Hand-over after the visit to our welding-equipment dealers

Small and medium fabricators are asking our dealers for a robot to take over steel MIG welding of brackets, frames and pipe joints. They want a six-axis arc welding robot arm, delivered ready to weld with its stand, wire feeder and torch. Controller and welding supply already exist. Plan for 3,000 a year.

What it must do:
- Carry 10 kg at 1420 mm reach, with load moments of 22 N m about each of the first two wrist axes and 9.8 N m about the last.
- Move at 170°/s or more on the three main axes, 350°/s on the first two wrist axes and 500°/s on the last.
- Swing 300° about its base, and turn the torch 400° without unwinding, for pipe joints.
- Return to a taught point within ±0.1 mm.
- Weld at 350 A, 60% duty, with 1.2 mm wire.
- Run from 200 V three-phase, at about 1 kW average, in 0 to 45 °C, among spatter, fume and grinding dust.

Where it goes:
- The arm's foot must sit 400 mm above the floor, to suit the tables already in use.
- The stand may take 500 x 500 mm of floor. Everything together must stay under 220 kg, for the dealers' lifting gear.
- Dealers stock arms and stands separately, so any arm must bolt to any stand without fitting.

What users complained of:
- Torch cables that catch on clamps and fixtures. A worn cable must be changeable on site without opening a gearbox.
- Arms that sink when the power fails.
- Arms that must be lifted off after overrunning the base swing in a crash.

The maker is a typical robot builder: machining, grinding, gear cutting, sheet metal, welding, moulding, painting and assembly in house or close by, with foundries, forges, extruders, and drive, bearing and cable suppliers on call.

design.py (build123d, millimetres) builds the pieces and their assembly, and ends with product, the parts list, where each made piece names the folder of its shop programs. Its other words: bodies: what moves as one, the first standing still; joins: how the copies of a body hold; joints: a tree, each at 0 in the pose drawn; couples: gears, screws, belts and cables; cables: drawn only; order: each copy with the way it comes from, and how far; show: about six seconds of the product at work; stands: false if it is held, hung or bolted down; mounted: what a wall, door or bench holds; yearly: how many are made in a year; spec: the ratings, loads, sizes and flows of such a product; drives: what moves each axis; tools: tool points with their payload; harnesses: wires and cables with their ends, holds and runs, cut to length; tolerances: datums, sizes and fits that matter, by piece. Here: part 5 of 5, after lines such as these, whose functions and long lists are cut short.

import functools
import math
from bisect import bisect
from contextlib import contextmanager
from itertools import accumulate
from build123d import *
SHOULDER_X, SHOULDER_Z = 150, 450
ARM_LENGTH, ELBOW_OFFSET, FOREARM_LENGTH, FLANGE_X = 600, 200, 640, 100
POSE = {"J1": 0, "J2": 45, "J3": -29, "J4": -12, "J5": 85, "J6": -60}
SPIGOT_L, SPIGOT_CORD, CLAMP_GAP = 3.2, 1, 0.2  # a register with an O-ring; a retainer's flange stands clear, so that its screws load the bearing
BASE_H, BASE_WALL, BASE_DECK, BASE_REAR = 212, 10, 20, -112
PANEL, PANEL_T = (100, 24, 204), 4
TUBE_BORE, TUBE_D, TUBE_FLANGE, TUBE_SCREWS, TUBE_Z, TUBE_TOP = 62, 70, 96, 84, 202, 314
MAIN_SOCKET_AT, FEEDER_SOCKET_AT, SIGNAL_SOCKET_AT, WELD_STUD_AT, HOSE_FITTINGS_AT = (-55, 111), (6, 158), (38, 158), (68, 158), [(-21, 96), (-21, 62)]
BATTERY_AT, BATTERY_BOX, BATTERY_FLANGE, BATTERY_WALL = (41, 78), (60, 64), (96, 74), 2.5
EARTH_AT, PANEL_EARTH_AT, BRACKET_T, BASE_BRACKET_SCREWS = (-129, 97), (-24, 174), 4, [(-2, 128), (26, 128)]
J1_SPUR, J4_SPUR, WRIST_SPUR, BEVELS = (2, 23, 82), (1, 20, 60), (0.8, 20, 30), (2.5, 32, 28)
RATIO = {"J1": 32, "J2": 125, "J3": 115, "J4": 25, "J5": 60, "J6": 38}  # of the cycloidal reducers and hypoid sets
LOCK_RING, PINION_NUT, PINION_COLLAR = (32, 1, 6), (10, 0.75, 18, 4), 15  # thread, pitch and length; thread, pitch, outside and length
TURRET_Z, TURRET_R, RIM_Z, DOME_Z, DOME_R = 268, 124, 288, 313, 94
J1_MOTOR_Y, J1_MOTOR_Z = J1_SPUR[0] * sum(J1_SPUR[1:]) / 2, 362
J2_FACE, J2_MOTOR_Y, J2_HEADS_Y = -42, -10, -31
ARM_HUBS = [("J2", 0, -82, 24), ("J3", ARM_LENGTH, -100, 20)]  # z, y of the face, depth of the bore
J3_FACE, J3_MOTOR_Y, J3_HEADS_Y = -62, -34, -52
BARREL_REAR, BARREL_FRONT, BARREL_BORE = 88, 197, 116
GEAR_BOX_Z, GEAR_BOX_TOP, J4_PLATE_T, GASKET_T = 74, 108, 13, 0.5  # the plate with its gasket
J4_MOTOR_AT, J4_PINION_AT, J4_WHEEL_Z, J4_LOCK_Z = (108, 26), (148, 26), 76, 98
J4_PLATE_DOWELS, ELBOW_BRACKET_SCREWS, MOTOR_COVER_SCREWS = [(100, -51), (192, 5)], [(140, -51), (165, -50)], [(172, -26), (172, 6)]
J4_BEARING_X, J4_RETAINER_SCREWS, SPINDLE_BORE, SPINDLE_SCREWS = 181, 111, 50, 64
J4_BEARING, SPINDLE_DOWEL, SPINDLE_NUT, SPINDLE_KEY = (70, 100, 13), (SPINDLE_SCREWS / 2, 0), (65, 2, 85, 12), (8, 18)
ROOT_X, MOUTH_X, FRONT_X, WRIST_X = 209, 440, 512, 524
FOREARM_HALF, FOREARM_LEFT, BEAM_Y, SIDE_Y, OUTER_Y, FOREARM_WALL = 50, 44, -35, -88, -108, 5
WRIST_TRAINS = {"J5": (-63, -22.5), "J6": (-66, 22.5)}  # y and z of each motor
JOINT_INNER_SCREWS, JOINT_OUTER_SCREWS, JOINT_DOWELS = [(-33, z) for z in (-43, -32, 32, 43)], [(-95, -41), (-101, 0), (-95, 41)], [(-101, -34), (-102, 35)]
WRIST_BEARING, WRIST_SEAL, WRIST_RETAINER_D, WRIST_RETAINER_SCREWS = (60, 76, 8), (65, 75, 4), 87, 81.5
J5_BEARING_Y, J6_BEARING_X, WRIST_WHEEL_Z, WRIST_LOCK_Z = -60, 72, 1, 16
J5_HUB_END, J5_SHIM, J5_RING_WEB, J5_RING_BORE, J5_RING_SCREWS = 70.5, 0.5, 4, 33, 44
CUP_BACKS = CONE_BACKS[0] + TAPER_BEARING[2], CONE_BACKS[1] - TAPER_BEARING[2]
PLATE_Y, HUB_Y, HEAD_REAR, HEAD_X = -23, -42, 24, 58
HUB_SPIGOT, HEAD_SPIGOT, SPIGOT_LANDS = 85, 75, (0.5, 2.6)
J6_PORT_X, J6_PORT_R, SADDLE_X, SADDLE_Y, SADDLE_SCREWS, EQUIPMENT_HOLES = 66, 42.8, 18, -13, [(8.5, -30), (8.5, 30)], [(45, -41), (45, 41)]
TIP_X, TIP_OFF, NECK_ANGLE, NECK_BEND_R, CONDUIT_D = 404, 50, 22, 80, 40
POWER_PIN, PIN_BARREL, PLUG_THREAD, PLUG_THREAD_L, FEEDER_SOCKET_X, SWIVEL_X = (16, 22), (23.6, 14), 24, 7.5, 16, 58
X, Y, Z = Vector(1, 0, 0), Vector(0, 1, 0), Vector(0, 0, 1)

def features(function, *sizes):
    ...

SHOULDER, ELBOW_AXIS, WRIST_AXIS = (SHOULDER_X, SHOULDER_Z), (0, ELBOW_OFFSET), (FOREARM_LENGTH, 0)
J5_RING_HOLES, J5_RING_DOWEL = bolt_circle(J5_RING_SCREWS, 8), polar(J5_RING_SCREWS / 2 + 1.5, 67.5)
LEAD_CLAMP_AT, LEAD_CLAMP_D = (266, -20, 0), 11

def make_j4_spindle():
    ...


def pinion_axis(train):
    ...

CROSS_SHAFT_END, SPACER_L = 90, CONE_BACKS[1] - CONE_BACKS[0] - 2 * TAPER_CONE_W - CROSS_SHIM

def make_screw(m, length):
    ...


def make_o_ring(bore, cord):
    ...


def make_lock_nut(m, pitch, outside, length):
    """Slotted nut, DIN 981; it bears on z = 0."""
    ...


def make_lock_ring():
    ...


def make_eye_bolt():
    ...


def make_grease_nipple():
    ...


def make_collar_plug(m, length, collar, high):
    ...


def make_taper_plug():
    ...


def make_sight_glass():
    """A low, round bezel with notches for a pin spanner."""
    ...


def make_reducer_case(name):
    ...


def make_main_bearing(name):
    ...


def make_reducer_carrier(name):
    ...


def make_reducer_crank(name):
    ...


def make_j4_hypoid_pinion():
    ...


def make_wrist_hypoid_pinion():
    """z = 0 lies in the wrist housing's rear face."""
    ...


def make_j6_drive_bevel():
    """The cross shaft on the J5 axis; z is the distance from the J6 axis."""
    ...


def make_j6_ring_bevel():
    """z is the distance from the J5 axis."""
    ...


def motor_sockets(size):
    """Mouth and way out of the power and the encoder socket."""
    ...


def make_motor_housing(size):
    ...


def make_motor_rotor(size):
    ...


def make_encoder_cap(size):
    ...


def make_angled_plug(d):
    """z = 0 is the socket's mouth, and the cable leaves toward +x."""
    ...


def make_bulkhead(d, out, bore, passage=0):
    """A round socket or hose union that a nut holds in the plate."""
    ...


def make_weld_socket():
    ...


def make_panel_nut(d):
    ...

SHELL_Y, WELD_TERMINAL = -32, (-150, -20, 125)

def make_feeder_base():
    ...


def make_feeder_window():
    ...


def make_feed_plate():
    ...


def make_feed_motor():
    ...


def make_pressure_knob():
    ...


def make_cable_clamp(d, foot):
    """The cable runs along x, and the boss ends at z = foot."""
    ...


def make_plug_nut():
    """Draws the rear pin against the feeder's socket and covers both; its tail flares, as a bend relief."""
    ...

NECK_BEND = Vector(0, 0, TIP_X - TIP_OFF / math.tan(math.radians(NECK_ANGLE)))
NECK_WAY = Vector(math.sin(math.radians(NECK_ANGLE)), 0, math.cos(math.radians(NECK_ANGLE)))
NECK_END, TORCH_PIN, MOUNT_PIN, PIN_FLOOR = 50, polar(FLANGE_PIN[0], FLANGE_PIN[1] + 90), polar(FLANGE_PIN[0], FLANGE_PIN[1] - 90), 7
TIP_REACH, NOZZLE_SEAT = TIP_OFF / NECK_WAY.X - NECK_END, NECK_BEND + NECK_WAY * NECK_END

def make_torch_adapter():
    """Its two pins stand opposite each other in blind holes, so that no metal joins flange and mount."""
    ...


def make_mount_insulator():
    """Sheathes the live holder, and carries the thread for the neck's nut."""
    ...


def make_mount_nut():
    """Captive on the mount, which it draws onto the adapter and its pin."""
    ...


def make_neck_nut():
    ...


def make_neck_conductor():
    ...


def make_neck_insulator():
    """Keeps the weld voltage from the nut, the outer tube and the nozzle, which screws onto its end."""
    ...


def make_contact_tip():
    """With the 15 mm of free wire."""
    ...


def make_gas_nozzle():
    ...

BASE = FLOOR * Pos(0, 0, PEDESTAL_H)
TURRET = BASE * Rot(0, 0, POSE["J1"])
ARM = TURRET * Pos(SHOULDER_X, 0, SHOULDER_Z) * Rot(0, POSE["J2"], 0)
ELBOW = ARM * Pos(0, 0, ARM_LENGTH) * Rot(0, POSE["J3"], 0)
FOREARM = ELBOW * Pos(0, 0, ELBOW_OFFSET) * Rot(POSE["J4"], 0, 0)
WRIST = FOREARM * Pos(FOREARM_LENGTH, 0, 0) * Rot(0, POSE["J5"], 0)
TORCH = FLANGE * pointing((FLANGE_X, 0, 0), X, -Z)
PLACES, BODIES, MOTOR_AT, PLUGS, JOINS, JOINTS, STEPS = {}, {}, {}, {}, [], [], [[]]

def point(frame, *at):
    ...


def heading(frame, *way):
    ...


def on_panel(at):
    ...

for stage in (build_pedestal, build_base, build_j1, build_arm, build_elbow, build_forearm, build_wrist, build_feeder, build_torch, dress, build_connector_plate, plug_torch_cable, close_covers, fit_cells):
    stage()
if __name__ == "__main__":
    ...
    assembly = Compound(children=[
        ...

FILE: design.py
        PLACES["O-ring 77x1.5"][0] * make_o_ring(77, 1.5),  # O-ring 77x1.5-1
        PLACES["O-ring 80x2"][0] * make_o_ring(80, 2),  # O-ring 80x2-1
        *[at * make_o_ring(106, 2) for at in PLACES["O-ring 106x2"]],  # O-ring 106x2
        *[at * make_o_ring(107, 1.5) for at in PLACES["O-ring 107x1.5"]],  # O-ring 107x1.5
        PLACES["O-ring 117x2"][0] * make_o_ring(117, 2),  # O-ring 117x2-1
        PLACES["O-ring 134x2"][0] * make_o_ring(134, 2),  # O-ring 134x2-1
        PLACES["O-ring 156x2"][0] * make_o_ring(156, 2),  # O-ring 156x2-1
        PLACES["O-ring 176x2"][0] * make_o_ring(176, 2),  # O-ring 176x2-1
        *[at * make_screw(3, 8) for at in PLACES["Screw M3x8, thread lock"]],  # Screw M3x8, thread lock
        *[at * make_screw(3, 12) for at in PLACES["Screw M3x12, thread lock"]],  # Screw M3x12, thread lock
        *[at * make_screw(3, 20) for at in PLACES["Screw M3x20, thread lock"]],  # Screw M3x20, thread lock
        *[at * make_screw(3, 10) for at in PLACES["Screw M3x10, thread lock"]],  # Screw M3x10, thread lock
        *[at * make_screw(4, 8) for at in PLACES["Screw M4x8"]],  # Screw M4x8
        *[at * make_screw(4, 8) for at in PLACES["Screw M4x8, thread lock"]],  # Screw M4x8, thread lock
        *[at * make_screw(4, 10) for at in PLACES["Screw M4x10, thread lock"]],  # Screw M4x10, thread lock
        *[at * make_screw(4, 12) for at in PLACES["Screw M4x12, thread lock"]],  # Screw M4x12, thread lock
        *[at * make_screw(4, 12) for at in PLACES["Screw M4x12"]],  # Screw M4x12
        *[at * make_screw(4, 16) for at in PLACES["Screw M4x16, thread lock"]],  # Screw M4x16, thread lock
        *[at * make_screw(4, 20) for at in PLACES["Screw M4x20, thread lock"]],  # Screw M4x20, thread lock
        PLACES["Screw M5x10, thread lock"][0] * make_screw(5, 10),  # Screw M5x10, thread lock-1
        *[at * make_screw(5, 10) for at in PLACES["Screw M5x10"]],  # Screw M5x10
        *[at * make_screw(5, 12) for at in PLACES["Screw M5x12, thread lock"]],  # Screw M5x12, thread lock
        *[at * make_screw(5, 14) for at in PLACES["Screw M5x14, thread lock"]],  # Screw M5x14, thread lock
        *[at * make_screw(5, 16) for at in PLACES["Screw M5x16, thread lock"]],  # Screw M5x16, thread lock
        *[at * make_screw(5, 16) for at in PLACES["Screw M5x16"]],  # Screw M5x16
        *[at * make_screw(5, 25) for at in PLACES["Screw M5x25, thread lock"]],  # Screw M5x25, thread lock
        *[at * make_screw(5, 25) for at in PLACES["Screw M5x25"]],  # Screw M5x25
        *[at * make_screw(5, 30) for at in PLACES["Screw M5x30, thread lock"]],  # Screw M5x30, thread lock
        *[at * make_screw(5, 35) for at in PLACES["Screw M5x35"]],  # Screw M5x35
        *[at * make_screw(5, 35) for at in PLACES["Screw M5x35, thread lock"]],  # Screw M5x35, thread lock
        *[at * make_screw(6, 10) for at in PLACES["Screw M6x10, thread lock"]],  # Screw M6x10, thread lock
        *[at * make_screw(6, 12) for at in PLACES["Screw M6x12, thread lock"]],  # Screw M6x12, thread lock
        *[at * make_screw(6, 16) for at in PLACES["Screw M6x16, thread lock"]],  # Screw M6x16, thread lock
        *[at * make_screw(6, 20) for at in PLACES["Screw M6x20, thread lock"]],  # Screw M6x20, thread lock
        *[at * make_screw(6, 25) for at in PLACES["Screw M6x25, thread lock"]],  # Screw M6x25, thread lock
        *[at * make_screw(6, 30) for at in PLACES["Screw M6x30, thread lock"]],  # Screw M6x30, thread lock
        *[at * make_screw(8, 25) for at in PLACES["Screw M8x25, thread lock"]],  # Screw M8x25, thread lock
        *[at * make_screw(8, 30) for at in PLACES["Screw M8x30, thread lock"]],  # Screw M8x30, thread lock
        *[at * make_screw(8, 35) for at in PLACES["Screw M8x35, thread lock"]],  # Screw M8x35, thread lock
        PLACES["Screw M8x40, thread lock"][0] * make_screw(8, 40),  # Screw M8x40, thread lock-1
        *[at * make_screw(8, 60) for at in PLACES["Screw M8x60, thread lock"]],  # Screw M8x60, thread lock
        *[at * make_screw(10, 30) for at in PLACES["Screw M10x30, thread lock"]],  # Screw M10x30, thread lock
        *[at * make_screw(10, 60) for at in PLACES["Screw M10x60, thread lock"]],  # Screw M10x60, thread lock
        *[at * make_screw(12, 45) for at in PLACES["Screw M12x45, thread lock"]],  # Screw M12x45, thread lock
        *[at * make_screw(16, 40) for at in PLACES["Screw M16x40, thread lock"]],  # Screw M16x40, thread lock
    ])


# ================================================================ Product

YELLOW, GREY, DARK_GREY, RED = "#f0d21e paint", "#565d61 paint", "#3d4042 paint", "#b5201e paint"
FEEDER = "four-roll wire feeder with 40 V 130 W gear motor, tachometer and gas valve"
TORCH_MOUNT = "torch mount for hollow wrists, with collision switch and rotary power coupling"
TORCH_NECK = "MIG torch neck, 22 degrees, 350 A, keyed, with insulated outer tube and hand nut"
CABLE_PLUG = "crimp plug for a MIG torch cable, 400 A, power pin of 16, with insulating shell"
WELD_SOCKET = "insulated welding panel socket 400 A for a pin of 13, thread M20"
BEVEL_SET = "spiral bevel gear set, module {}, {} and {} teeth, case hardened and lapped as a pair".format(*BEVELS)
SERVO = "AC servomotor 200 V {} W, {} N m, {} rpm, with 24 V spring brake {} N m, absolute encoder and FKM oil seal on the shaft"


def made(material, finish, *names):
    return {name: {"folder": name.lower().replace(" ", "_"), "material": material, "finish": finish} for name in names}


def bought(sold_as, material, finish, grams, *threaded, **more):
    """threaded: the function and sizes of a piece that has threads."""
    found = features(*threaded) if threaded else []
    threads = [f["spec"] for f in found if f["kind"] == "thread"]
    threads += [{"male": False, "d": f["d"], "pitch": f["pitch"], "from": list(at), "to": list(at - f["way"] * f["depth"])} for f in found if f["kind"] == "tap" for at in f["places"]]
    return {"bought": sold_as, "material": material, "finish": finish, "grams": grams, **({"threads": threads} if threads else {}), **more}


def reducer_parts(name, sold_as, *grams):
    parts = (("case", make_reducer_case), ("carrier", make_reducer_carrier), ("crank", make_reducer_crank), ("main bearing", make_main_bearing))
    steel = {f"{name} reducer {part}": bought(sold_as, "bearing steel 100Cr6", "blackened steel", g, shape, name) for (part, shape), g in zip(parts, grams)}
    return {**steel, f"{name} reducer shaft seal": bought(sold_as, "rubber FKM", "black rubber", grams[-1])}


def motor_parts(size, sold_as, *grams):
    parts = (("housing", "aluminium A380", "black paint", make_motor_housing, size), ("stator", "electrical steel M270-35A", "copper"), ("rotor", "steel C45", "bright steel", make_motor_rotor, size), ("brake", "mild steel S235", "zinc steel"),
             ("bearing", "bearing steel 100Cr6", "ground steel"), ("encoder board", "FR4", "green plastic"), ("encoder cap", "PBT-GF30", "#d42a22 plastic", make_encoder_cap, size), ("shaft seal", "rubber FKM", "black rubber"))
    return {f"{size} motor {part}": bought(sold_as, material, finish, g, *threaded) for (part, material, finish, *threaded), g in zip(parts, grams)}


def hypoid_set(axis, pinion, *grams):
    return {f"{axis} hypoid {part}": bought(f"hypoid reducer set, lapped ring and pinion, {RATIO[axis]} to 1", "case-hardening steel 16MnCr5", "ground steel", g, *threaded) for (part, *threaded), g in zip((("ring",), ("pinion", pinion)), grams)}


def roller_bearing(name, sold_as, *grams):
    return {f"{name} {part} ring": bought(f"crossed roller bearing {sold_as}", "bearing steel 100Cr6", "ground steel", g) for part, g in zip(("inner", "outer"), grams)}


PIECES = {
    # The pedestal is stress relieved; its steps leave this out
    **made("mild steel S235", GREY, "Floor plate", "Column", "Top plate", "Foot gusset", "Head gusset"),
    **made("cast iron", DARK_GREY, "Base"),
    **made("mild steel S235", DARK_GREY, "Connector plate", "Base bracket"),
    **made("ABS", "black plastic", "Battery box", "Battery lid"),
    **made("rubber NBR", "black rubber", "Stop sleeve", "Wrist gasket", "J4 gasket"),
    **made("acetal (POM)", "black plastic", "Tube liner"),
    **made("aluminium A356", YELLOW, "Turret", "Lower arm", "Elbow housing", "J4 motor plate", "J4 rear cover", "Forearm", "Side cover", "Wrist motor plate", "Wrist housing", "Wrist cover", "Wrist body"),  # in temper T6
    **made("steel C45", "blackened steel", "Cable tube", "Wrist retainer", "J6 housing", "Tool flange", "Bearing spacer", "Inner spacer", "Outer spacer", "J4 sleeve", "Stop pin", "Stop block"),
    **made("alloy steel 42CrMo4", "blackened steel", "J4 spindle"),
    **made("steel C45", YELLOW, "J4 retainer", "J5 hub"),
    **made("case-hardening steel 16MnCr5", "ground steel", "Centre gear", "J1 pinion", "J4 pinion", "J4 wheel", "Wrist pinion", "Wrist wheel"),
    **made("mild steel S235", YELLOW, "Motor cover", "Turret mast", "Turret bracket"),
    **made("structural steel S355", YELLOW, "Arm plate", "Elbow bracket", "Plug guard"),
    **made("structural steel S355", "black paint", "Feeder bracket"),
    **made("mild steel S235", YELLOW, "Lead guard"),
    **made("acetal (POM)", "black plastic", "Spindle liner"),
    **made("spring steel", "bright steel", "J5 shim"),
    **reducer_parts("J1", f"hollow cycloidal reducer, {RATIO['J1']} to 1, 490 N m, with main bearings and output seal", 6300, 6100, 1300, 360, 33),
    **reducer_parts("J2", f"cycloidal reducer, {RATIO['J2']} to 1, 780 N m, with main bearings and output seal", 2650, 3700, 640, 250, 36),
    **reducer_parts("J3", f"cycloidal reducer, {RATIO['J3']} to 1, 245 N m, with main bearings and output seal", 1650, 2000, 300, 190, 29),
    **motor_parts("Main", SERVO.format(2500, 8, 4000, 12), 2200, 3500, 2000, 1600, 120, 15, 200, 9),
    **motor_parts("J3", SERVO.format(1000, 2.5, 4500, 4.5), 800, 1200, 850, 620, 35, 12, 110, 7),
    **motor_parts("J4", SERVO.format(450, 0.9, 5000, 1.2), 270, 500, 360, 240, 12, 5, 30, 4),
    **motor_parts("Wrist", SERVO.format(380, 0.6, 6000, 0.6), 140, 300, 250, 135, 7, 3, 18, 3),
    **hypoid_set("J4", make_j4_hypoid_pinion, 780, 85), **hypoid_set("J5", make_wrist_hypoid_pinion, 170, 80), **hypoid_set("J6", make_wrist_hypoid_pinion, 250, 80),
    "J6 drive bevel": bought(BEVEL_SET, "case-hardening steel 16MnCr5", "ground steel", 390, make_j6_drive_bevel),
    "J6 ring bevel": bought(BEVEL_SET, "case-hardening steel 16MnCr5", "ground steel", 670, make_j6_ring_bevel),
    **roller_bearing("J4 bearing", "70 x 100 x 13, split outer ring, 27.7 kN", 150, 200),
    **roller_bearing("Wrist bearing", "60 x 76 x 8, slim, 8.7 kN", 42, 48),
    **{f"Bearing 30202 {part} ring": bought("taper roller bearing 30202, 15 x 35 x 11.75", "bearing steel 100Cr6", "ground steel", g) for part, g in (("inner", 34), ("outer", 16))},
    **{f"Bearing 7200 {part} ring": bought("angular contact ball bearing 7200 B, 10 x 30 x 9, open, matched for light preload, 7 kN", "bearing steel 100Cr6", "ground steel", g) for part, g in (("inner", 9), ("outer", 22))},
    **{name: {"bought": name.split(",")[0].replace("Screw", "ISO4762"), "finish": "blackened steel"} for name in PLACES if name.startswith("Screw")},
    **{name: {"bought": name.replace("O-ring", "ORING")} for name in PLACES if name.startswith("O-ring")},
    **{name: {"bought": name.replace("Key", "parallel key DIN6885 A"), "material": "steel C45", "finish": "bright steel"} for name in PLACES if name.startswith("Key")},
    "Shaft seal 60": bought("rotary shaft seal 60 x 80 x 8, type A, FKM", "rubber FKM", "black rubber", 39),
    "Shaft seal 70": bought("rotary shaft seal 70 x 85 x 8, type A, FKM", "rubber FKM", "black rubber", 34),
    "Shaft seal 80": bought("rotary shaft seal 80 x 95 x 8, type A, FKM", "rubber FKM", "black rubber", 38),
    "Shaft seal 65": bought("rotary shaft seal 65 x 75 x 4, slim, made to order, FKM", "rubber FKM", "black rubber", 10),
    "Shaft seal 48": bought("rotary shaft seal 48 x 54 x 3, slim, made to order, FKM", "rubber FKM", "black rubber", 4),
    "Shim 70": bought("shim ring 70 x 80 x 1, steel, DIN 988", "spring steel", "bright steel", 9),
    "Shim 15": bought("shim ring 15 x 21 x 1, steel, DIN 988, ground in steps of 0.01", "spring steel", "bright steel", 1.3),
    "Shim 60": bought("shim ring 60 x 66 x 0.5, steel, ground in steps of 0.01", "spring steel", "bright steel", 2.3),
    "Shim 22": bought("shim ring 22 x 30 x 0.5, steel, DIN 988", "spring steel", "bright steel", 1.3),
    "J2 head ring": bought("pressure ring 64 x 109 x 4 with 12 holes of 11, made to order, hardened to 45 HRC", "spring steel", "blackened steel", 156),
    "J3 head ring": bought("pressure ring 46 x 79 x 3 with 10 holes of 9, made to order, hardened to 45 HRC", "spring steel", "blackened steel", 61),
    "End washer M8": bought("shaft end washer 9 x 28 x 3, hardened to 45 HRC", "spring steel", "blackened steel", 13),
    "End washer M5": bought("shaft end washer 5.5 x 18 x 2, hardened to 45 HRC", "spring steel", "blackened steel", 3.6),
    "End washer M4": bought("shaft end washer 4.3 x 15 x 1.5, hardened to 45 HRC", "spring steel", "blackened steel", 1.9),
    "End washer M3": bought("shaft end washer 3.2 x 12 x 0.8, hardened to 45 HRC", "spring steel", "blackened steel", 0.7),
    "Washer M16": {"bought": "ISO7089 M16"},
    "Washer M5": {"bought": "ISO7089 M5"},
    "Washer M6": {"bought": "ISO7089 M6"},
    "Earth screw": {"bought": "ISO4762 M6x10"},
    "Sealing ring M8": bought("flat sealing ring DIN 7603 8 x 12 x 1, copper, for M8", "copper", "copper", 0.6),
    "Bonded seal M8": bought("bonded seal M8, 8.7 x 14 x 1, nitrile, 400 bar", "mild steel S235", "zinc steel", 0.6),
    "Earth washer": bought("serrated lock washer DIN 6798 A 4.3", "spring steel", "zinc steel", 0.2),
    "Earth stud": {"bought": "ISO4762 M4x6"},
    "Dowel 5x12": {"bought": "ISO2338 5x12"},
    "Dowel 4x24": {"bought": "ISO2338 4x24"},
    "Dowel 4x12": {"bought": "ISO2338 4x12"},
    "Dowel 8x20": {"bought": "ISO2338 8x20"},
    "Lock nut M65": bought("slotted lock nut KM13, M65x2, DIN 981, with thread lock", "steel C45", "bright steel", 200, make_lock_nut, *SPINDLE_NUT),
    "Lock nut M10": bought("slotted lock nut KM0, M10x0.75, DIN 981, with thread lock", "steel C45", "bright steel", 5, make_lock_nut, *PINION_NUT),
    "Lock ring": bought("slotted bearing lock ring, outer thread M32x1, with thread lock", "steel C45", "blackened steel", 18, make_lock_ring),
    "Eye bolt": bought("eye bolt DIN 580 M10", "steel C45", "zinc steel", 100, make_eye_bolt),
    "Grease nipple": bought("grease nipple DIN 71412 A M10x1", "free-cutting steel 11SMnPb30", "zinc steel", 7, make_grease_nipple),
    "Oil plug": bought("screw plug DIN 908 M8x1", "mild steel S235", "blackened steel", 5, make_collar_plug, 8, 8, 12, 3),
    "Blanking plug": bought("blanking plug M6 with low collar, with thread lock", "mild steel S235", "blackened steel", 1.6, make_collar_plug, 6, 4, 10, 1.5),
    "Zero scale": bought("self-adhesive engraved zero scale 16 x 6", "aluminium 1050-H14", "aluminium", 0.13),
    "Rating plate": bought("self-adhesive rating plate 58 x 40", "aluminium 1050-H14", "aluminium", 3),
    "Taper plug": bought("screw plug DIN 906 M10x1, taper", "mild steel S235", "blackened steel", 4, make_taper_plug),
    "Sight glass": bought("oil sight glass M16x1.5", "aluminium 6061-T6", "#6b5a36 plastic", 6, make_sight_glass),
    "Main socket": bought("heavy-duty connector, bulkhead housing 24B with a modular insert of 84 contacts, 400 V 16 A for the motors", "aluminium A380", "grey paint", 320),
    "Feeder socket": bought("circular panel socket M25, 12 contacts, 60 V 8 A", "PA6", "black plastic", 25, make_bulkhead, 25, 18, 20),
    "Signal socket": bought("panel socket M12, 4 contacts, thread M16", "brass C360", "nickel", 22, make_bulkhead, 16, 18, 11),
    "Weld socket": bought(WELD_SOCKET, "brass C360", "brass", 90, make_weld_socket),
    "Weld socket bush": bought(WELD_SOCKET, "PA6-GF30 V0", "black plastic", 13),
    "Weld socket collar": bought(WELD_SOCKET, "PA6-GF30 V0", "black plastic", 3),
    "Hose union": bought("push-in bulkhead union 6, thread M14", "brass C360", "nickel", 25, make_bulkhead, 14, 16, 6, 4),
    "Panel nut M14": bought("panel nut M14x1.5", "brass C360", "nickel", 3, make_panel_nut, 14),
    "Panel nut M16": bought("panel nut M16x1.5", "brass C360", "nickel", 4, make_panel_nut, 16),
    "Panel nut M20": bought("panel nut M20x1.5", "brass C360", "nickel", 6, make_panel_nut, 20),
    "Panel nut M25": bought("panel nut M25x1.5", "brass C360", "nickel", 9, make_panel_nut, 25),
    "Cell holder": bought("battery holder for 4 C cells, 6 V, with leads and resettable fuse 0.5 A", "PP", "black plastic", 40),
    "Cell": bought("alkaline cell LR14 1.5 V", "mild steel S235", "#35485a paint", 66),
    "Lead clamp": bought(f"cable clamp {LEAD_CLAMP_D} with M6 boss", "PA6", "black plastic", 9, make_cable_clamp, LEAD_CLAMP_D, FOREARM_HALF - FOREARM_WALL),
    "Power plug": bought("angled motor plug M23, 6 contacts, 630 V 28 A", "zinc", "black plastic", 90, make_angled_plug, 23),
    "Encoder plug": bought("angled plug M12, 6 contacts, screened", "zinc", "black plastic", 22, make_angled_plug, 12),
    "Painted screw": {"bought": "ISO4762 M4x16", "finish": YELLOW},
    "Painted screw M6": {"bought": "ISO4762 M6x10", "finish": YELLOW},
    "Conduit saddle": bought(CABLE_PLUG, "PA6-GF30 V0", "black plastic", 45),
    "Power pin": bought(CABLE_PLUG, "brass C360", "brass", 74),
    "Plug nut": bought(CABLE_PLUG, "PA6-GF30 V0", "black plastic", 19, make_plug_nut),
    "Feeder base": bought(FEEDER, "PA6-GF30", "black plastic", 450, make_feeder_base),
    "Feeder housing": bought(FEEDER, "steel DC01", RED, 1100),
    "Feeder window": bought(FEEDER, "PC", "#6f6a60 plastic", 40, make_feeder_window),
    "Feed plate": bought(FEEDER, "aluminium A380", "aluminium", 1600, make_feed_plate),
    "Feeder insulator": bought(FEEDER, "PA6-GF30 V0", "#b9bcc2 plastic", 150),
    "Insulating cap": bought(FEEDER, "PA6 V0", "black plastic", 0.5),
    "Feed motor": bought(FEEDER, "mild steel S235", "black paint", 2600, make_feed_motor),
    "Feed roll": bought(FEEDER, "tool steel O1", "ground steel", 45),
    "Pressure knob": bought(FEEDER, "PA6", "black plastic", 25, make_pressure_knob),
    "Torch adapter": bought("insulating torch adapter flange", "phenolic laminate", "black plastic", 90, make_torch_adapter),
    "Torch mount": bought(TORCH_MOUNT, "aluminium 6061-T6", "black paint", 815),
    "Mount nut": bought(TORCH_MOUNT, "aluminium 6061-T6", "black paint", 80, make_mount_nut),
    "Torch clamp ring": bought(TORCH_MOUNT, "aluminium 6061-T6", "grey paint", 25),
    "Torch collar": bought(TORCH_MOUNT, "aluminium 6061-T6", "grey paint", 60),
    "Mount insulator": bought(TORCH_MOUNT, "phenolic laminate", "black plastic", 27, make_mount_insulator),
    "Neck holder": bought(TORCH_MOUNT, "brass C360", "brass", 385),
    "Contact band": bought(TORCH_MOUNT, "phosphor bronze", "silver", 8),
    "Swivel seal": bought(TORCH_MOUNT, "rubber FKM", "black rubber", 0.2),
    "Swivel core": bought(TORCH_MOUNT, "brass C360", "brass", 480),
    "Swivel jacket": bought(TORCH_MOUNT, "PBT-GF30 V0", "black plastic", 135),
    "Torch neck": bought(TORCH_NECK, "copper", "nickel", 200),
    "Neck insulator": bought(TORCH_NECK, "phenolic laminate", "black plastic", 25, make_neck_insulator),
    "Neck conductor": bought(TORCH_NECK, "copper", "copper", 310, make_neck_conductor),
    "Neck nut": bought(TORCH_NECK, "brass C360", "nickel", 150, make_neck_nut),
    "Contact tip": bought("contact tip M8 for 1.2 mm wire", "copper", "copper", 28, make_contact_tip),
    "Gas nozzle": bought("gas nozzle 16", "copper", "nickel", 110, make_gas_nozzle),
}
PIECES["J4 spindle"]["threads"] = [f["spec"] for f in features(make_j4_spindle) if f["kind"] == "thread"]

MOTOR_OF = {"J1": ("Main", 1), "J2": ("Main", 2), "J3": ("J3", 1), "J4": ("J4", 1), "J5": ("Wrist", 1), "J6": ("Wrist", 2)}
MOTOR_LEADS = {"Main": (2.5, 11), "J3": (0.75, 4.5), "J4": (0.5, 2.6), "Wrist": (0.34, 2)}  # mm2, rated amps


def motor_copy(axis, part):
    return "{} motor {part}-{}".format(*MOTOR_OF[axis], part=part)


def end(on, by, frame, at, out, **more):
    return {"on": on, "by": by, "at": point(frame, at), "out": heading(frame, out), **more}


def hold(frame, at, along, **by):
    return {**by, "at": point(frame, at), "along": heading(frame, along)}


def led(frame, *points):
    return [point(frame, p) for p in points]


def sleeved(*runs):
    return [{"via": run, "cover": "sleeve"} for run in runs]


WELD_AMPS = 270  # 350 A for 60% of the time
CELL_PINS = [("+6V", 73, "pink"), ("0V cells", 74, "grey")]  # the cells and all six encoders are spliced behind these two contacts
PANEL_INSIDE = BASE_REAR - PANEL_T + 14
J1_COIL = [(62, -42, 42), (96, 8, 26), (70, 70, 28), (8, 82, 44), (-30, 40, 72), (-18, -16, 100), (26, -56, 112), (72, -26, 118), (50, 14, 132), (8, 4, 160)]  # a turn and a half in the base, which takes up the twist of J1


def weld_cores(start, stop, count, mm2):
    return [["weld", f"{start}.{k}", f"{stop}.{k}", f"{mm2} mm2 silicone black", round(WELD_AMPS / count, 1)] for k in range(1, count + 1)]

def robot_harness():
    # gas, air and the collision pair go on to the torch socket within the feeder, whose valve and wiring are left out
    ends = {
        "main": end("Main socket-1", "mould", BASE, (PANEL_INSIDE - 4, *MAIN_SOCKET_AT), X, fitted_in_place=True),
        "cells": end("Cell holder-1", "solder", on_panel(BATTERY_AT), (0, 0, BATTERY_WALL - BATTERY_BOX[1]), -Z),
        "earth": end("Earth stud-1", "ring M4", BASE, (BASE_REAR, *PANEL_EARTH_AT), -Z, row=heading(BASE, X)),
        "feeder in": end("Feeder socket-1", "solder", BASE, (PANEL_INSIDE, *FEEDER_SOCKET_AT), X, pitch=2.5),
        "switch in": end("Signal socket-1", "solder", BASE, (PANEL_INSIDE, *SIGNAL_SOCKET_AT), X, pitch=2.5),
        "gas in": end("Hose union-1", "fitting", BASE, (PANEL_INSIDE, *HOSE_FITTINGS_AT[0]), X),
        "air in": end("Hose union-2", "fitting", BASE, (PANEL_INSIDE, *HOSE_FITTINGS_AT[1]), X),
        "feeder out": end("Feeder insulator-1", "M17 8", ELBOW, (-135, SHELL_Y, 146), -Y),
        "switch out": end("Feeder insulator-1", "M8 4", ELBOW, (-112, SHELL_Y, 138), -Y),
        "gas out": end("Feeder insulator-1", "fitting", ELBOW, (-138, SHELL_Y, 120), -Y),
        "air out": end("Feeder insulator-1", "fitting", ELBOW, (-138, SHELL_Y, 102), -Y),
    }
    holds = {
        "base": hold(BASE, (5, -44, 60), X, tie="Base bracket-1"),
        "mast": hold(TURRET, (-5, -13, 340), (0, -1, 3), tie="Turret mast-1"),
        "shoulder": hold(TURRET, (31, -92, 358), (0, -3, -1), tie="Turret bracket-1"),
        "arm low": hold(ARM, (8, -226, 208), Z, tie="Arm plate-1"),
        "arm high": hold(ARM, (0, -226, 522), Z, tie="Arm plate-1"),
        "elbow": hold(ELBOW, (170, -94, 77), (-7, 4, -2.5), tie="Elbow bracket-1"),
        "shelf front": hold(ELBOW, (30, -83, 92), -X, tie="Feeder bracket-1"),
        "shelf rear": hold(ELBOW, (-72, -83, 90), -X, tie="Feeder bracket-1"),
        "forearm": hold(FOREARM, LEAD_CLAMP_AT, X, by="Lead clamp-1"),
    }
    runs = [
        *([name, length, *led(BASE, (-50, y / 4 - 42, 0.8 * z + 6)), "base"] for name, length, (y, z) in (
            ("main", 135, MAIN_SOCKET_AT), ("gas in", 125, HOSE_FITTINGS_AT[0]), ("air in", 118, HOSE_FITTINGS_AT[1]), ("feeder in", 180, FEEDER_SOCKET_AT), ("switch in", 198, SIGNAL_SOCKET_AT))),
        ["cells", 210, *led(BASE, (-20, 55, 55), (-25, 20, 30), (-35, -35, 42)), "base"],  # long enough to draw the holder out
        ["main", 95, *led(BASE, (-82, -40, 135)), "earth"],
        {"via": ["base", 730, *led(BASE, *J1_COIL, (-2, -7, 200), (0, -7, 300)), "mast"], "cover": "sleeve"},
        *sleeved(["mast", 140, "J1 power"], ["mast", 290, *led(TURRET, (-25, -15, 420), (-62, 25, 500)), "J1 encoder"],
                 ["mast", 290, *led(TURRET, (0, -5, 385), (40, 15, 375), (90, 15, 350), (145, 45, 360)), "J2 power"],
                 ["mast", 330, *led(TURRET, (0, -5, 385), (40, 22, 370), (82, 60, 350), (85, 140, 365)), "J2 encoder"],
                 ["mast", 108, *led(TURRET, (15, -50, 368)), "shoulder"]),
        {"via": ["shoulder", 520, *led(TURRET, (60, -180, 325), (150, -235, 380)), *led(ARM, (20, -240, 100)), "arm low"], "cover": "grey sleeve 36"},
        {"via": ["arm low", 315, "arm high"], "cover": "sleeve"},
        {"via": ["arm high", 605, *led(ELBOW, (10, -260, 70), (130, -290, 170), (240, -180, 125)), "elbow"], "cover": "grey sleeve 30"},
        *sleeved(["elbow", 135, *led(ELBOW, (115, -82, 40)), "J4 power"], ["elbow", 180, *led(ELBOW, (100, -80, 30)), "J4 encoder"], ["elbow", 145, "shelf front", 103, "shelf rear"]),
        *(["shelf rear", length, name] for name, length in (("feeder out", 135), ("switch out", 120), ("gas out", 105), ("air out", 98))),
        *sleeved(["shelf rear", 210, *led(ELBOW, (-120, -78, 55), (-85, -25, 35)), "J3 power"], ["shelf rear", 255, *led(ELBOW, (-122, -72, 58), (-75, 30, 50)), "J3 encoder"]),
        {"via": ["shelf front", 570, *led(ELBOW, (-30, -96, 112), (-48, -112, 160), (-10, -100, 202), (28, -54, 208), (80, -17, 200), (220, -17, 200)), "forearm"], "cover": "sleeve"},
        *(["forearm", 95, f"{axis} {kind}"] for axis in WRIST_TRAINS for kind in ("power", "encoder")),
    ]
    cables, wires = [], [["+6V", "cells.1", "main.73", "AWG22 red", 0.001], ["0V cells", "cells.2", "main.74", "AWG22 black", 0.001], ["PE", "main.75", "earth.1", "2.5 mm2 green-yellow"]]
    for n, (axis, (size, place)) in enumerate(sorted(MOTOR_AT.items())):
        mm2, amps = MOTOR_LEADS[size]
        for kind, (mouth, out), plug in zip(("Power", "Encoder"), motor_sockets(size), ("M23 6", "M12 6") if (axis, "Power") in PLUGS else ("M12 power 6", "M8 6")):
            on = motor_copy(axis, "housing" if kind == "Power" and size != "Wrist" else "encoder cap")
            drawn, exit_at = PLUGS.get((axis, kind), (None, None))
            ends[f"{axis} {kind.lower()}"] = end(on, plug, exit_at, (0, 0, 0), X, drawn=drawn, keyed=f"labelled {axis}") if drawn else end(on, plug, place, mouth, out, keyed=f"coded for {axis}")
        power = [*((net, f"{mm2} mm2 silicone 600 V {colour}", a) for net, colour, a in (("U", "red", amps), ("V", "white", amps), ("W", "black", amps), ("PE", "green-yellow", 0))),
                 ("brake +", "0.34 mm2 silicone 600 V brown", 0.6), ("brake -", "0.34 mm2 silicone 600 V blue", 0.6)]
        wires += [[f"{axis} {net}", f"main.{12 * n + k}", f"{axis} power.{k}", size, a] for k, (net, size, a) in enumerate(power, 1)]
        wires += [[net, f"main.{pin}", f"{axis} encoder.{k}", f"0.14 mm2 silicone {colour}", 0.001] for k, (net, pin, colour) in enumerate(CELL_PINS, 5)]
        signal = zip(("+5V", "0V", "data +", "data -"), ("red", "black", "green", "yellow"), (0.2, 0.2, 0.02, 0.02))
        cables.append({"kind": "4x0.14 screened torsion robot cable, twisted pairs", "d": 4.4, "from": "main", "to": f"{axis} encoder",
                       "cores": [[f"{axis} {net}", str(12 * n + 6 + k), str(k), colour, a] for k, (net, colour, a) in enumerate(signal, 1)]})
    feeder = zip(("feed +", "feed -", "tacho +15V", "tacho A", "tacho B", "tacho 0V", "valve +", "valve -"), ("red", "black", "brown", "green", "yellow", "white", "pink", "grey"), (3.3, 3.3, 0.05, 0.01, 0.01, 0.05, 0.3, 0.3))
    feeder = [[net, str(k), str(k), colour, a] for k, (net, colour, a) in enumerate(feeder, 1)]
    wires += [[net, f"feeder in.{pin}", f"feeder out.{pin}", f"0.5 mm2 silicone {colour}", a] for net, pin, _, colour, a in feeder if "tacho" not in net]
    cables += [
        {"kind": "4x0.14 screened torsion robot cable", "d": 4.4, "from": "feeder in", "to": "feeder out", "cores": [core for core in feeder if "tacho" in core[0]]},
        {"kind": "2x0.25 robot cable", "d": 4, "from": "switch in", "to": "switch out", "cores": [["collision +24V", "1", "1", "brown", 0.02], ["collision", "2", "2", "white", 0.02]]},
        *({"kind": "PU hose 6x4", "d": 6, "from": f"{gas} in", "to": f"{gas} out"} for gas in ("gas", "air")),
    ]
    return {"name": "Robot harness", "after": "@connector plate", "ends": ends, "holds": holds, "runs": runs, "wires": wires, "cables": cables}


def weld_lead():
    # its cores share one crimped lug at each end
    holds = {
        "base": hold(BASE, (-62, 65, 158), X, tie="Base bracket-1"),
        "mast": hold(TURRET, (-9, 9, 343), (0, -1, 3), tie="Turret mast-1"),
        "shoulder": hold(TURRET, (38, -88, 335), (0, -3, -1), tie="Turret bracket-1"),
        "arm low": hold(ARM, (-12, -220, 208), Z, tie="Arm plate-1"),
        "arm rear": hold(ARM, (-60, -222, 347), (-2, 0, 1), tie="Arm plate-1"),
        "feeder": hold(ELBOW, (-170, -60, 65), (1, 2, 0), tie="Feeder bracket-1"),
    }
    runs = [
        ["socket", 39, "base"],
        {"via": ["base", 520, *led(BASE, (0, 74, 152), (54, 62, 118), (46, 46, 74), (4, 32, 80), (-12, 22, 125), (-8, 18, 200), (-7, 17, 300)), "mast", 200, *led(TURRET, (-8, -12, 392), (-22, -48, 360)), "shoulder",
                 520, *led(TURRET, (50, -170, 310), (125, -210, 390)), *led(ARM, (-10, -220, 100)), "arm low", 155, "arm rear"], "cover": "sleeve"},
        {"via": ["arm rear", 770, *led(ELBOW, (-300, -205, -185), (-410, -165, -110), (-330, -140, 30)), "feeder"], "cover": "white sleeve 29"},
        {"via": ["feeder", 220, *led(ELBOW, (-185, 0, 70), (-215, 0, 115)), "stud"], "cover": "ties"},
    ]
    return {"name": "Weld lead", "after": "@connector plate", "holds": holds, "runs": runs, "wires": weld_cores("socket", "stud", 7, 10),
            "ends": {"socket": end("Weld socket-1", "screw", BASE, (PANEL_INSIDE, *WELD_STUD_AT), X, pitch=2), "stud": end("Feed plate-1", "screw", ELBOW, WELD_TERMINAL, -X, pitch=2)}}


CONDUIT_START, CONDUIT_WAY = (370, 4, 8), [(MOUTH_X, 2, 23), (480, -2, 39), (527, -3, 50), (569, -3, 48), (605, -2, 33), (632, -1, 8)]


def torch_cable():
    """It slides and twists freely in the forearm and its conduit, and the mount's swivel keeps J6 from it. All in it bears the 100 C of the weld cores at full duty."""
    hoses = (("FKM hose 6x4 for gas, 200 C", 6), ("PTFE hose 4x2.5 for blow-out air, 200 C", 4), ("liner hose 4.5x1.8, PTFE-sheathed steel spiral for wire of 1.2", 4.5))
    return {
        "name": "Torch cable", "after": "Conduit saddle-1",
        "ends": {"feeder": end("Feed plate-1", "mould", ELBOW, (FEEDER_SOCKET_X + PIN_BARREL[1] + 3, *ELBOW_AXIS), X, drawn="Plug nut-1"),
                 "torch": end("Swivel core-1", "mould", WRIST, (SWIVEL_X - PIN_BARREL[1] - 3, 0, 0), -X, drawn="Conduit saddle-1")},
        "runs": sleeved(["feeder", 680, *led(FOREARM, (90, 4, 0), (230, 5, 0), CONDUIT_START, *CONDUIT_WAY), "torch"]),
        "wires": [*weld_cores("feeder", "torch", 4, 16), ["collision +24V", "feeder.5", "torch.5", "0.5 mm2 silicone brown", 0.02], ["collision", "feeder.6", "torch.6", "0.5 mm2 silicone white", 0.02]],
        "cables": [{"kind": kind, "d": d, "from": "feeder", "to": "torch"} for kind, d in hoses],
    }


def wrist_conduit():
    """The bellows conduit is gripped by the saddle alone: its rear end rides on the torch cable, and slides in the forearm over the travel of J5."""
    stations = (("forearm", FOREARM, CONDUIT_START, (6, 0, 1)), ("forearm", FOREARM, CONDUIT_WAY[0], (3.5, 0, 1)), ("forearm", FOREARM, (538, -2, 50), X),
                ("wrist", WRIST, (SADDLE_X - 4, 0, 0), X), ("wrist", WRIST, (HEAD_REAR, 0, 0), X))
    return {"d": CONDUIT_D, "finish": "black rubber", "through": [[body, point(frame, at), heading(frame, along)] for body, frame, at, along in stations]}


SPEEDS = {"J1": 210, "J2": 190, "J3": 210, "J4": 400, "J5": 400, "J6": 600}
WRIST_MOMENTS = {"J4": 22, "J5": 22, "J6": 9.8}
TORQUES = {"J1": (490, 1225), "J2": (780, 1900), "J3": (240, 600), "J4": (50, 150), "J5": (36, 90), "J6": (20, 55)}  # rated and peak: motor, ratio and 67 to 85% efficiency, within the reducer's rating

STRAIGHT_SEAM = [(5.5, 0.8, -1.3, 1.1, 1.6, 5.1), (10.9, 3.3, -5.5, 2.3, 4.1, 10), (16.1, 8.1, -13.6, 3.5, 8.2, 14.5)]
ROUND_SEAM = [(9.7, 24.7, -43.6, 12.4, 23.4, 47.5), (3, 11.7, -19.9, 21.2, 10.4, 80.6), (-1.8, -6.3, 10, 27.6, -8.6, 111.5), (-2.6, -22.8, 34, 29.9, -26.4, 146.4),
              (3.1, -34.6, 48.9, 21.5, -39.5, 195.1), (13.1, -35.9, 50.4, 2.5, -39.8, 256.7), (20, -25.6, 37.8, -6.1, -27, 307)]
WAY_BACK = [(-35, -45, 20, -40, -15, 120), (0, 0, 0, 0, 0, 0)]


def path_point(turns, seconds, **more):
    return {"move": dict(zip(POSE, turns)), "seconds": seconds, **more}


def held_close(seats=(), faces=(), shafts=(), spigots=(), position=0.03, place=0.025):
    """A point in each bore that locates, on each face that sets a clamping gap or a mesh, on each ground bearing journal, and on each turned spigot."""
    held = ((seats, {"size": "H7", "position": position}), (faces, {"place": place}), (shafts, {"size": "h6", "position": 0.02}), (spigots, {"size": "h7"}))
    return {"general": "ISO 2768-mK", "features": [{"at": list(at), **limits} for points, limits in held for at in points]}


def retainer_faces(bearing_d):
    return held_close(faces=[(0, bearing_d / 2 - 1.5, 0), (0, bearing_d / 2 + 2, SPIGOT_L)])


def geared(follows, drive, ratio, *between, **more):
    return {"follows": follows, "drive": drive, "ratio": ratio, "between": list(between), **more}


product = {
    "name": "Six-axis hollow-wrist arc welding robot arm",
    "yearly": 3000,
    "pieces": PIECES,
    "bodies": BODIES,
    "joins": JOINS,
    "joints": JOINTS,
    "couples": [
        geared("J1 crank", "J1", RATIO["J1"], "J1 reducer crank-1", "J1 reducer carrier-1", unit=True),
        geared("J1 rotor", "J1 crank", J1_SPUR[2] / J1_SPUR[1], "J1 pinion-1", "Centre gear-1"),
        geared("J2 rotor", "J2", -RATIO["J2"], "J2 reducer crank-1", "J2 reducer case-1", unit=True),
        geared("J3 rotor", "J3", RATIO["J3"], "J3 reducer crank-1", "J3 reducer carrier-1", unit=True),
        geared("J4 pinion shaft", "J4", RATIO["J4"], "J4 hypoid pinion-1", "J4 hypoid ring-1", unit=True),
        geared("J4 rotor", "J4 pinion shaft", -J4_SPUR[2] / J4_SPUR[1], "J4 pinion-1", "J4 wheel-1"),
        geared("J5 pinion shaft", "J5", RATIO["J5"], "J5 hypoid pinion-1", "J5 hypoid ring-1", unit=True),
        geared("J5 rotor", "J5 pinion shaft", -WRIST_SPUR[2] / WRIST_SPUR[1], "Wrist pinion-1", "Wrist wheel-1"),
        geared("cross shaft", "J6", -BEVELS[2] / BEVELS[1], "J6 drive bevel-1", "J6 ring bevel-1"),
        geared("J6 pinion shaft", "cross shaft", RATIO["J6"], "J6 hypoid pinion-1", "J6 hypoid ring-1", unit=True),  # it also turns with J5, as the J6 drive says
        geared("J6 rotor", "J6 pinion shaft", -WRIST_SPUR[2] / WRIST_SPUR[1], "Wrist pinion-2", "Wrist wheel-2"),
    ],
    "drives": [{"joint": axis, "by": [motor_copy(axis, "stator"), motor_copy(axis, "rotor")], "rated": rated, "peak": peak, "speed": SPEEDS[axis], "brake": True, **({"with": "J5"} if axis == "J6" else {})}
               for axis, (rated, peak) in TORQUES.items()],
    "tools": [{"on": "Tool flange-1", "at": point(TORCH, 0, 0, 0), "payload_kg": 10}],
    # Supply rails. Amplifiers, processor, contactors and stop buttons are in the controller's cabinet, which is left out:
    #   servo    280 V DC link from 200 V three-phase, 10 A; one amplifier channel for each motor, through the main socket
    #   brakes   24 V, 3.6 A from the controller's brake outputs; a stop opens the servo contactors and these outputs, and all six brakes close
    #   encoders 5 V, 1.2 A from the amplifiers' feedback inputs, and 6 V, under 1 mA from four LR14 cells in the base, behind the fuse in their holder
    #   feeder   40 V, 3.3 A for its motor, 15 V, 50 mA for its tachometer and 24 V, 0.3 A for its gas valve, from the welding supply, through the feeder socket
    #   signal   24 V, 20 mA from the controller's hand-broken input to the torch's collision switch, through the signal socket and the torch cable
    #   weld     350 A at 60% from the welding supply, through the weld socket, the weld lead and the torch cable; it returns through the work
    #   earth    from the main socket to each motor and to a stud on the connector plate; the foot has a screw for the site's earth lead
    # Each motor has six loose fine-stranded wires (U, V, W, earth, brake), a screened 4-core cable (encoder) and two wires from the cells. Rated and peak amps, and core:
    #   J1, J2 11 and 27, 2.5 mm2; J3 4.5 and 13, 0.75 mm2; J4 2.6 and 8, 0.5 mm2; J5, J6 2 and 6, 0.34 mm2. The arm has no fan.
    "harnesses": [robot_harness(), weld_lead(), torch_cable()],
    "cables": [wrist_conduit()],
    "order": STEPS[0],
    "stands": False,
    "mounted": ["Floor plate-1"],
    "show": [*(path_point(turns, 0.45, steady=True) for turns in STRAIGHT_SEAM), *(path_point(turns, 0.35, steady=True) for turns in ROUND_SEAM), *(path_point(turns, 1.1) for turns in WAY_BACK)],
    # Pilots and dowels keep the centres of the J1, J4 and wrist spur pairs within 0.17, 0.125 and 0.105 at worst; their backlash allows 0.275, 0.137 and 0.11
    "tolerances": {
        "Base": held_close([(0, 0, BASE_H - 4), (0, 0, TUBE_Z - 5)]),
        "Turret": held_close([(0, 0, TURRET_Z + 3), (0, 0, 305), (0, J1_MOTOR_Y, J1_MOTOR_Z - 4), (SHOULDER_X, J2_FACE + 4, SHOULDER_Z), (SHOULDER_X, J2_MOTOR_Y - 4, SHOULDER_Z)], position=0.05),
        "Lower arm": held_close([(0, y - deep / 2, z) for _, z, y, deep in ARM_HUBS], position=0.1),
        "Elbow housing": held_close([(0, J3_FACE + 4, 0), (0, J3_MOTOR_Y - 4, 0), *((*at, GEAR_BOX_Z + 3) for at in J4_PLATE_DOWELS), (*J4_PINION_AT, J4_LOCK_Z + 20), (J4_BEARING_X + 6, *ELBOW_AXIS)],
                                    [(J4_BEARING_X, 0, ELBOW_OFFSET + 47), (BARREL_FRONT, 0, ELBOW_OFFSET + 55)], position=0.04, place=0.03),
        "J4 motor plate": held_close([(*J4_MOTOR_AT, GEAR_BOX_Z - J4_PLATE_T + 2), *((*at, GEAR_BOX_Z - 3) for at in J4_PLATE_DOWELS)]),
        "J4 spindle": held_close(shafts=[(0, J4_BEARING[0] / 2, J4_BEARING_X + 6)]),
        "Forearm": held_close([(FRONT_X - 4, *at) for at in JOINT_DOWELS]),
        "Wrist motor plate": held_close([(FRONT_X + 2, *at) for at in (*WRIST_TRAINS.values(), *JOINT_DOWELS)]),
        "Wrist housing": held_close([(FOREARM_LENGTH, J5_BEARING_Y - 4, 0), *((WRIST_X + WRIST_LOCK_Z + 20, *pinion_axis(train)) for train in WRIST_TRAINS), *((WRIST_X + 3, *at) for at in JOINT_DOWELS)],
                                    [(FOREARM_LENGTH + 36.5, J5_BEARING_Y - WRIST_BEARING[2], 0), (FOREARM_LENGTH + 41, J5_BEARING_Y + SPIGOT_L - CLAMP_GAP, 0)]),
        "J5 hub": held_close([(0, 0, CUP_BACKS[0] - 5), (0, 0, CUP_BACKS[1] + 5), (*J5_RING_DOWEL, J5_HUB_END - 4)], [(31, 0, -J5_BEARING_Y), (28, 0, J5_HUB_END), *((16, 0, z) for z in CUP_BACKS)],
                             [(WRIST_BEARING[0] / 2, 0, 4 - J5_BEARING_Y)], [(HUB_SPIGOT / 2, 0, -HUB_Y - z) for z in SPIGOT_LANDS]),
        "Bearing spacer": held_close(faces=[(9, 0, 0), (9, 0, SPACER_L)]),
        "Wrist body": held_close([(0, HUB_Y + 2, 0), (HEAD_X - 2, 0, 0), (HEAD_REAR + 6, 0, 0)]),
        "J6 housing": held_close([(0, 0, J6_BEARING_X + 4)], [(36.5, 0, J6_BEARING_X), (41, 0, J6_BEARING_X + WRIST_BEARING[2] + SPIGOT_L - CLAMP_GAP)],
                                 spigots=[(HEAD_SPIGOT / 2, 0, HEAD_X - z) for z in SPIGOT_LANDS]),
        "J4 retainer": retainer_faces(J4_BEARING[1]),
        "Wrist retainer": retainer_faces(WRIST_BEARING[1]),
    },
    "spec": {"grams": 193500, "volts": 200, "watts": 1000,
             "celsius": [0, 45], "loads": [{"joint": axis, "newton_metres": moment} for axis, moment in WRIST_MOMENTS.items()],
             "flows": [{"of": "shielding gas", "bar": 0.2, "in": point(TORCH, 0, 0, 123), "out": point(TORCH, NECK_BEND + NECK_WAY * (NECK_END + TIP_REACH - 18) + Y * 6), "bore": 1.5}]},
}
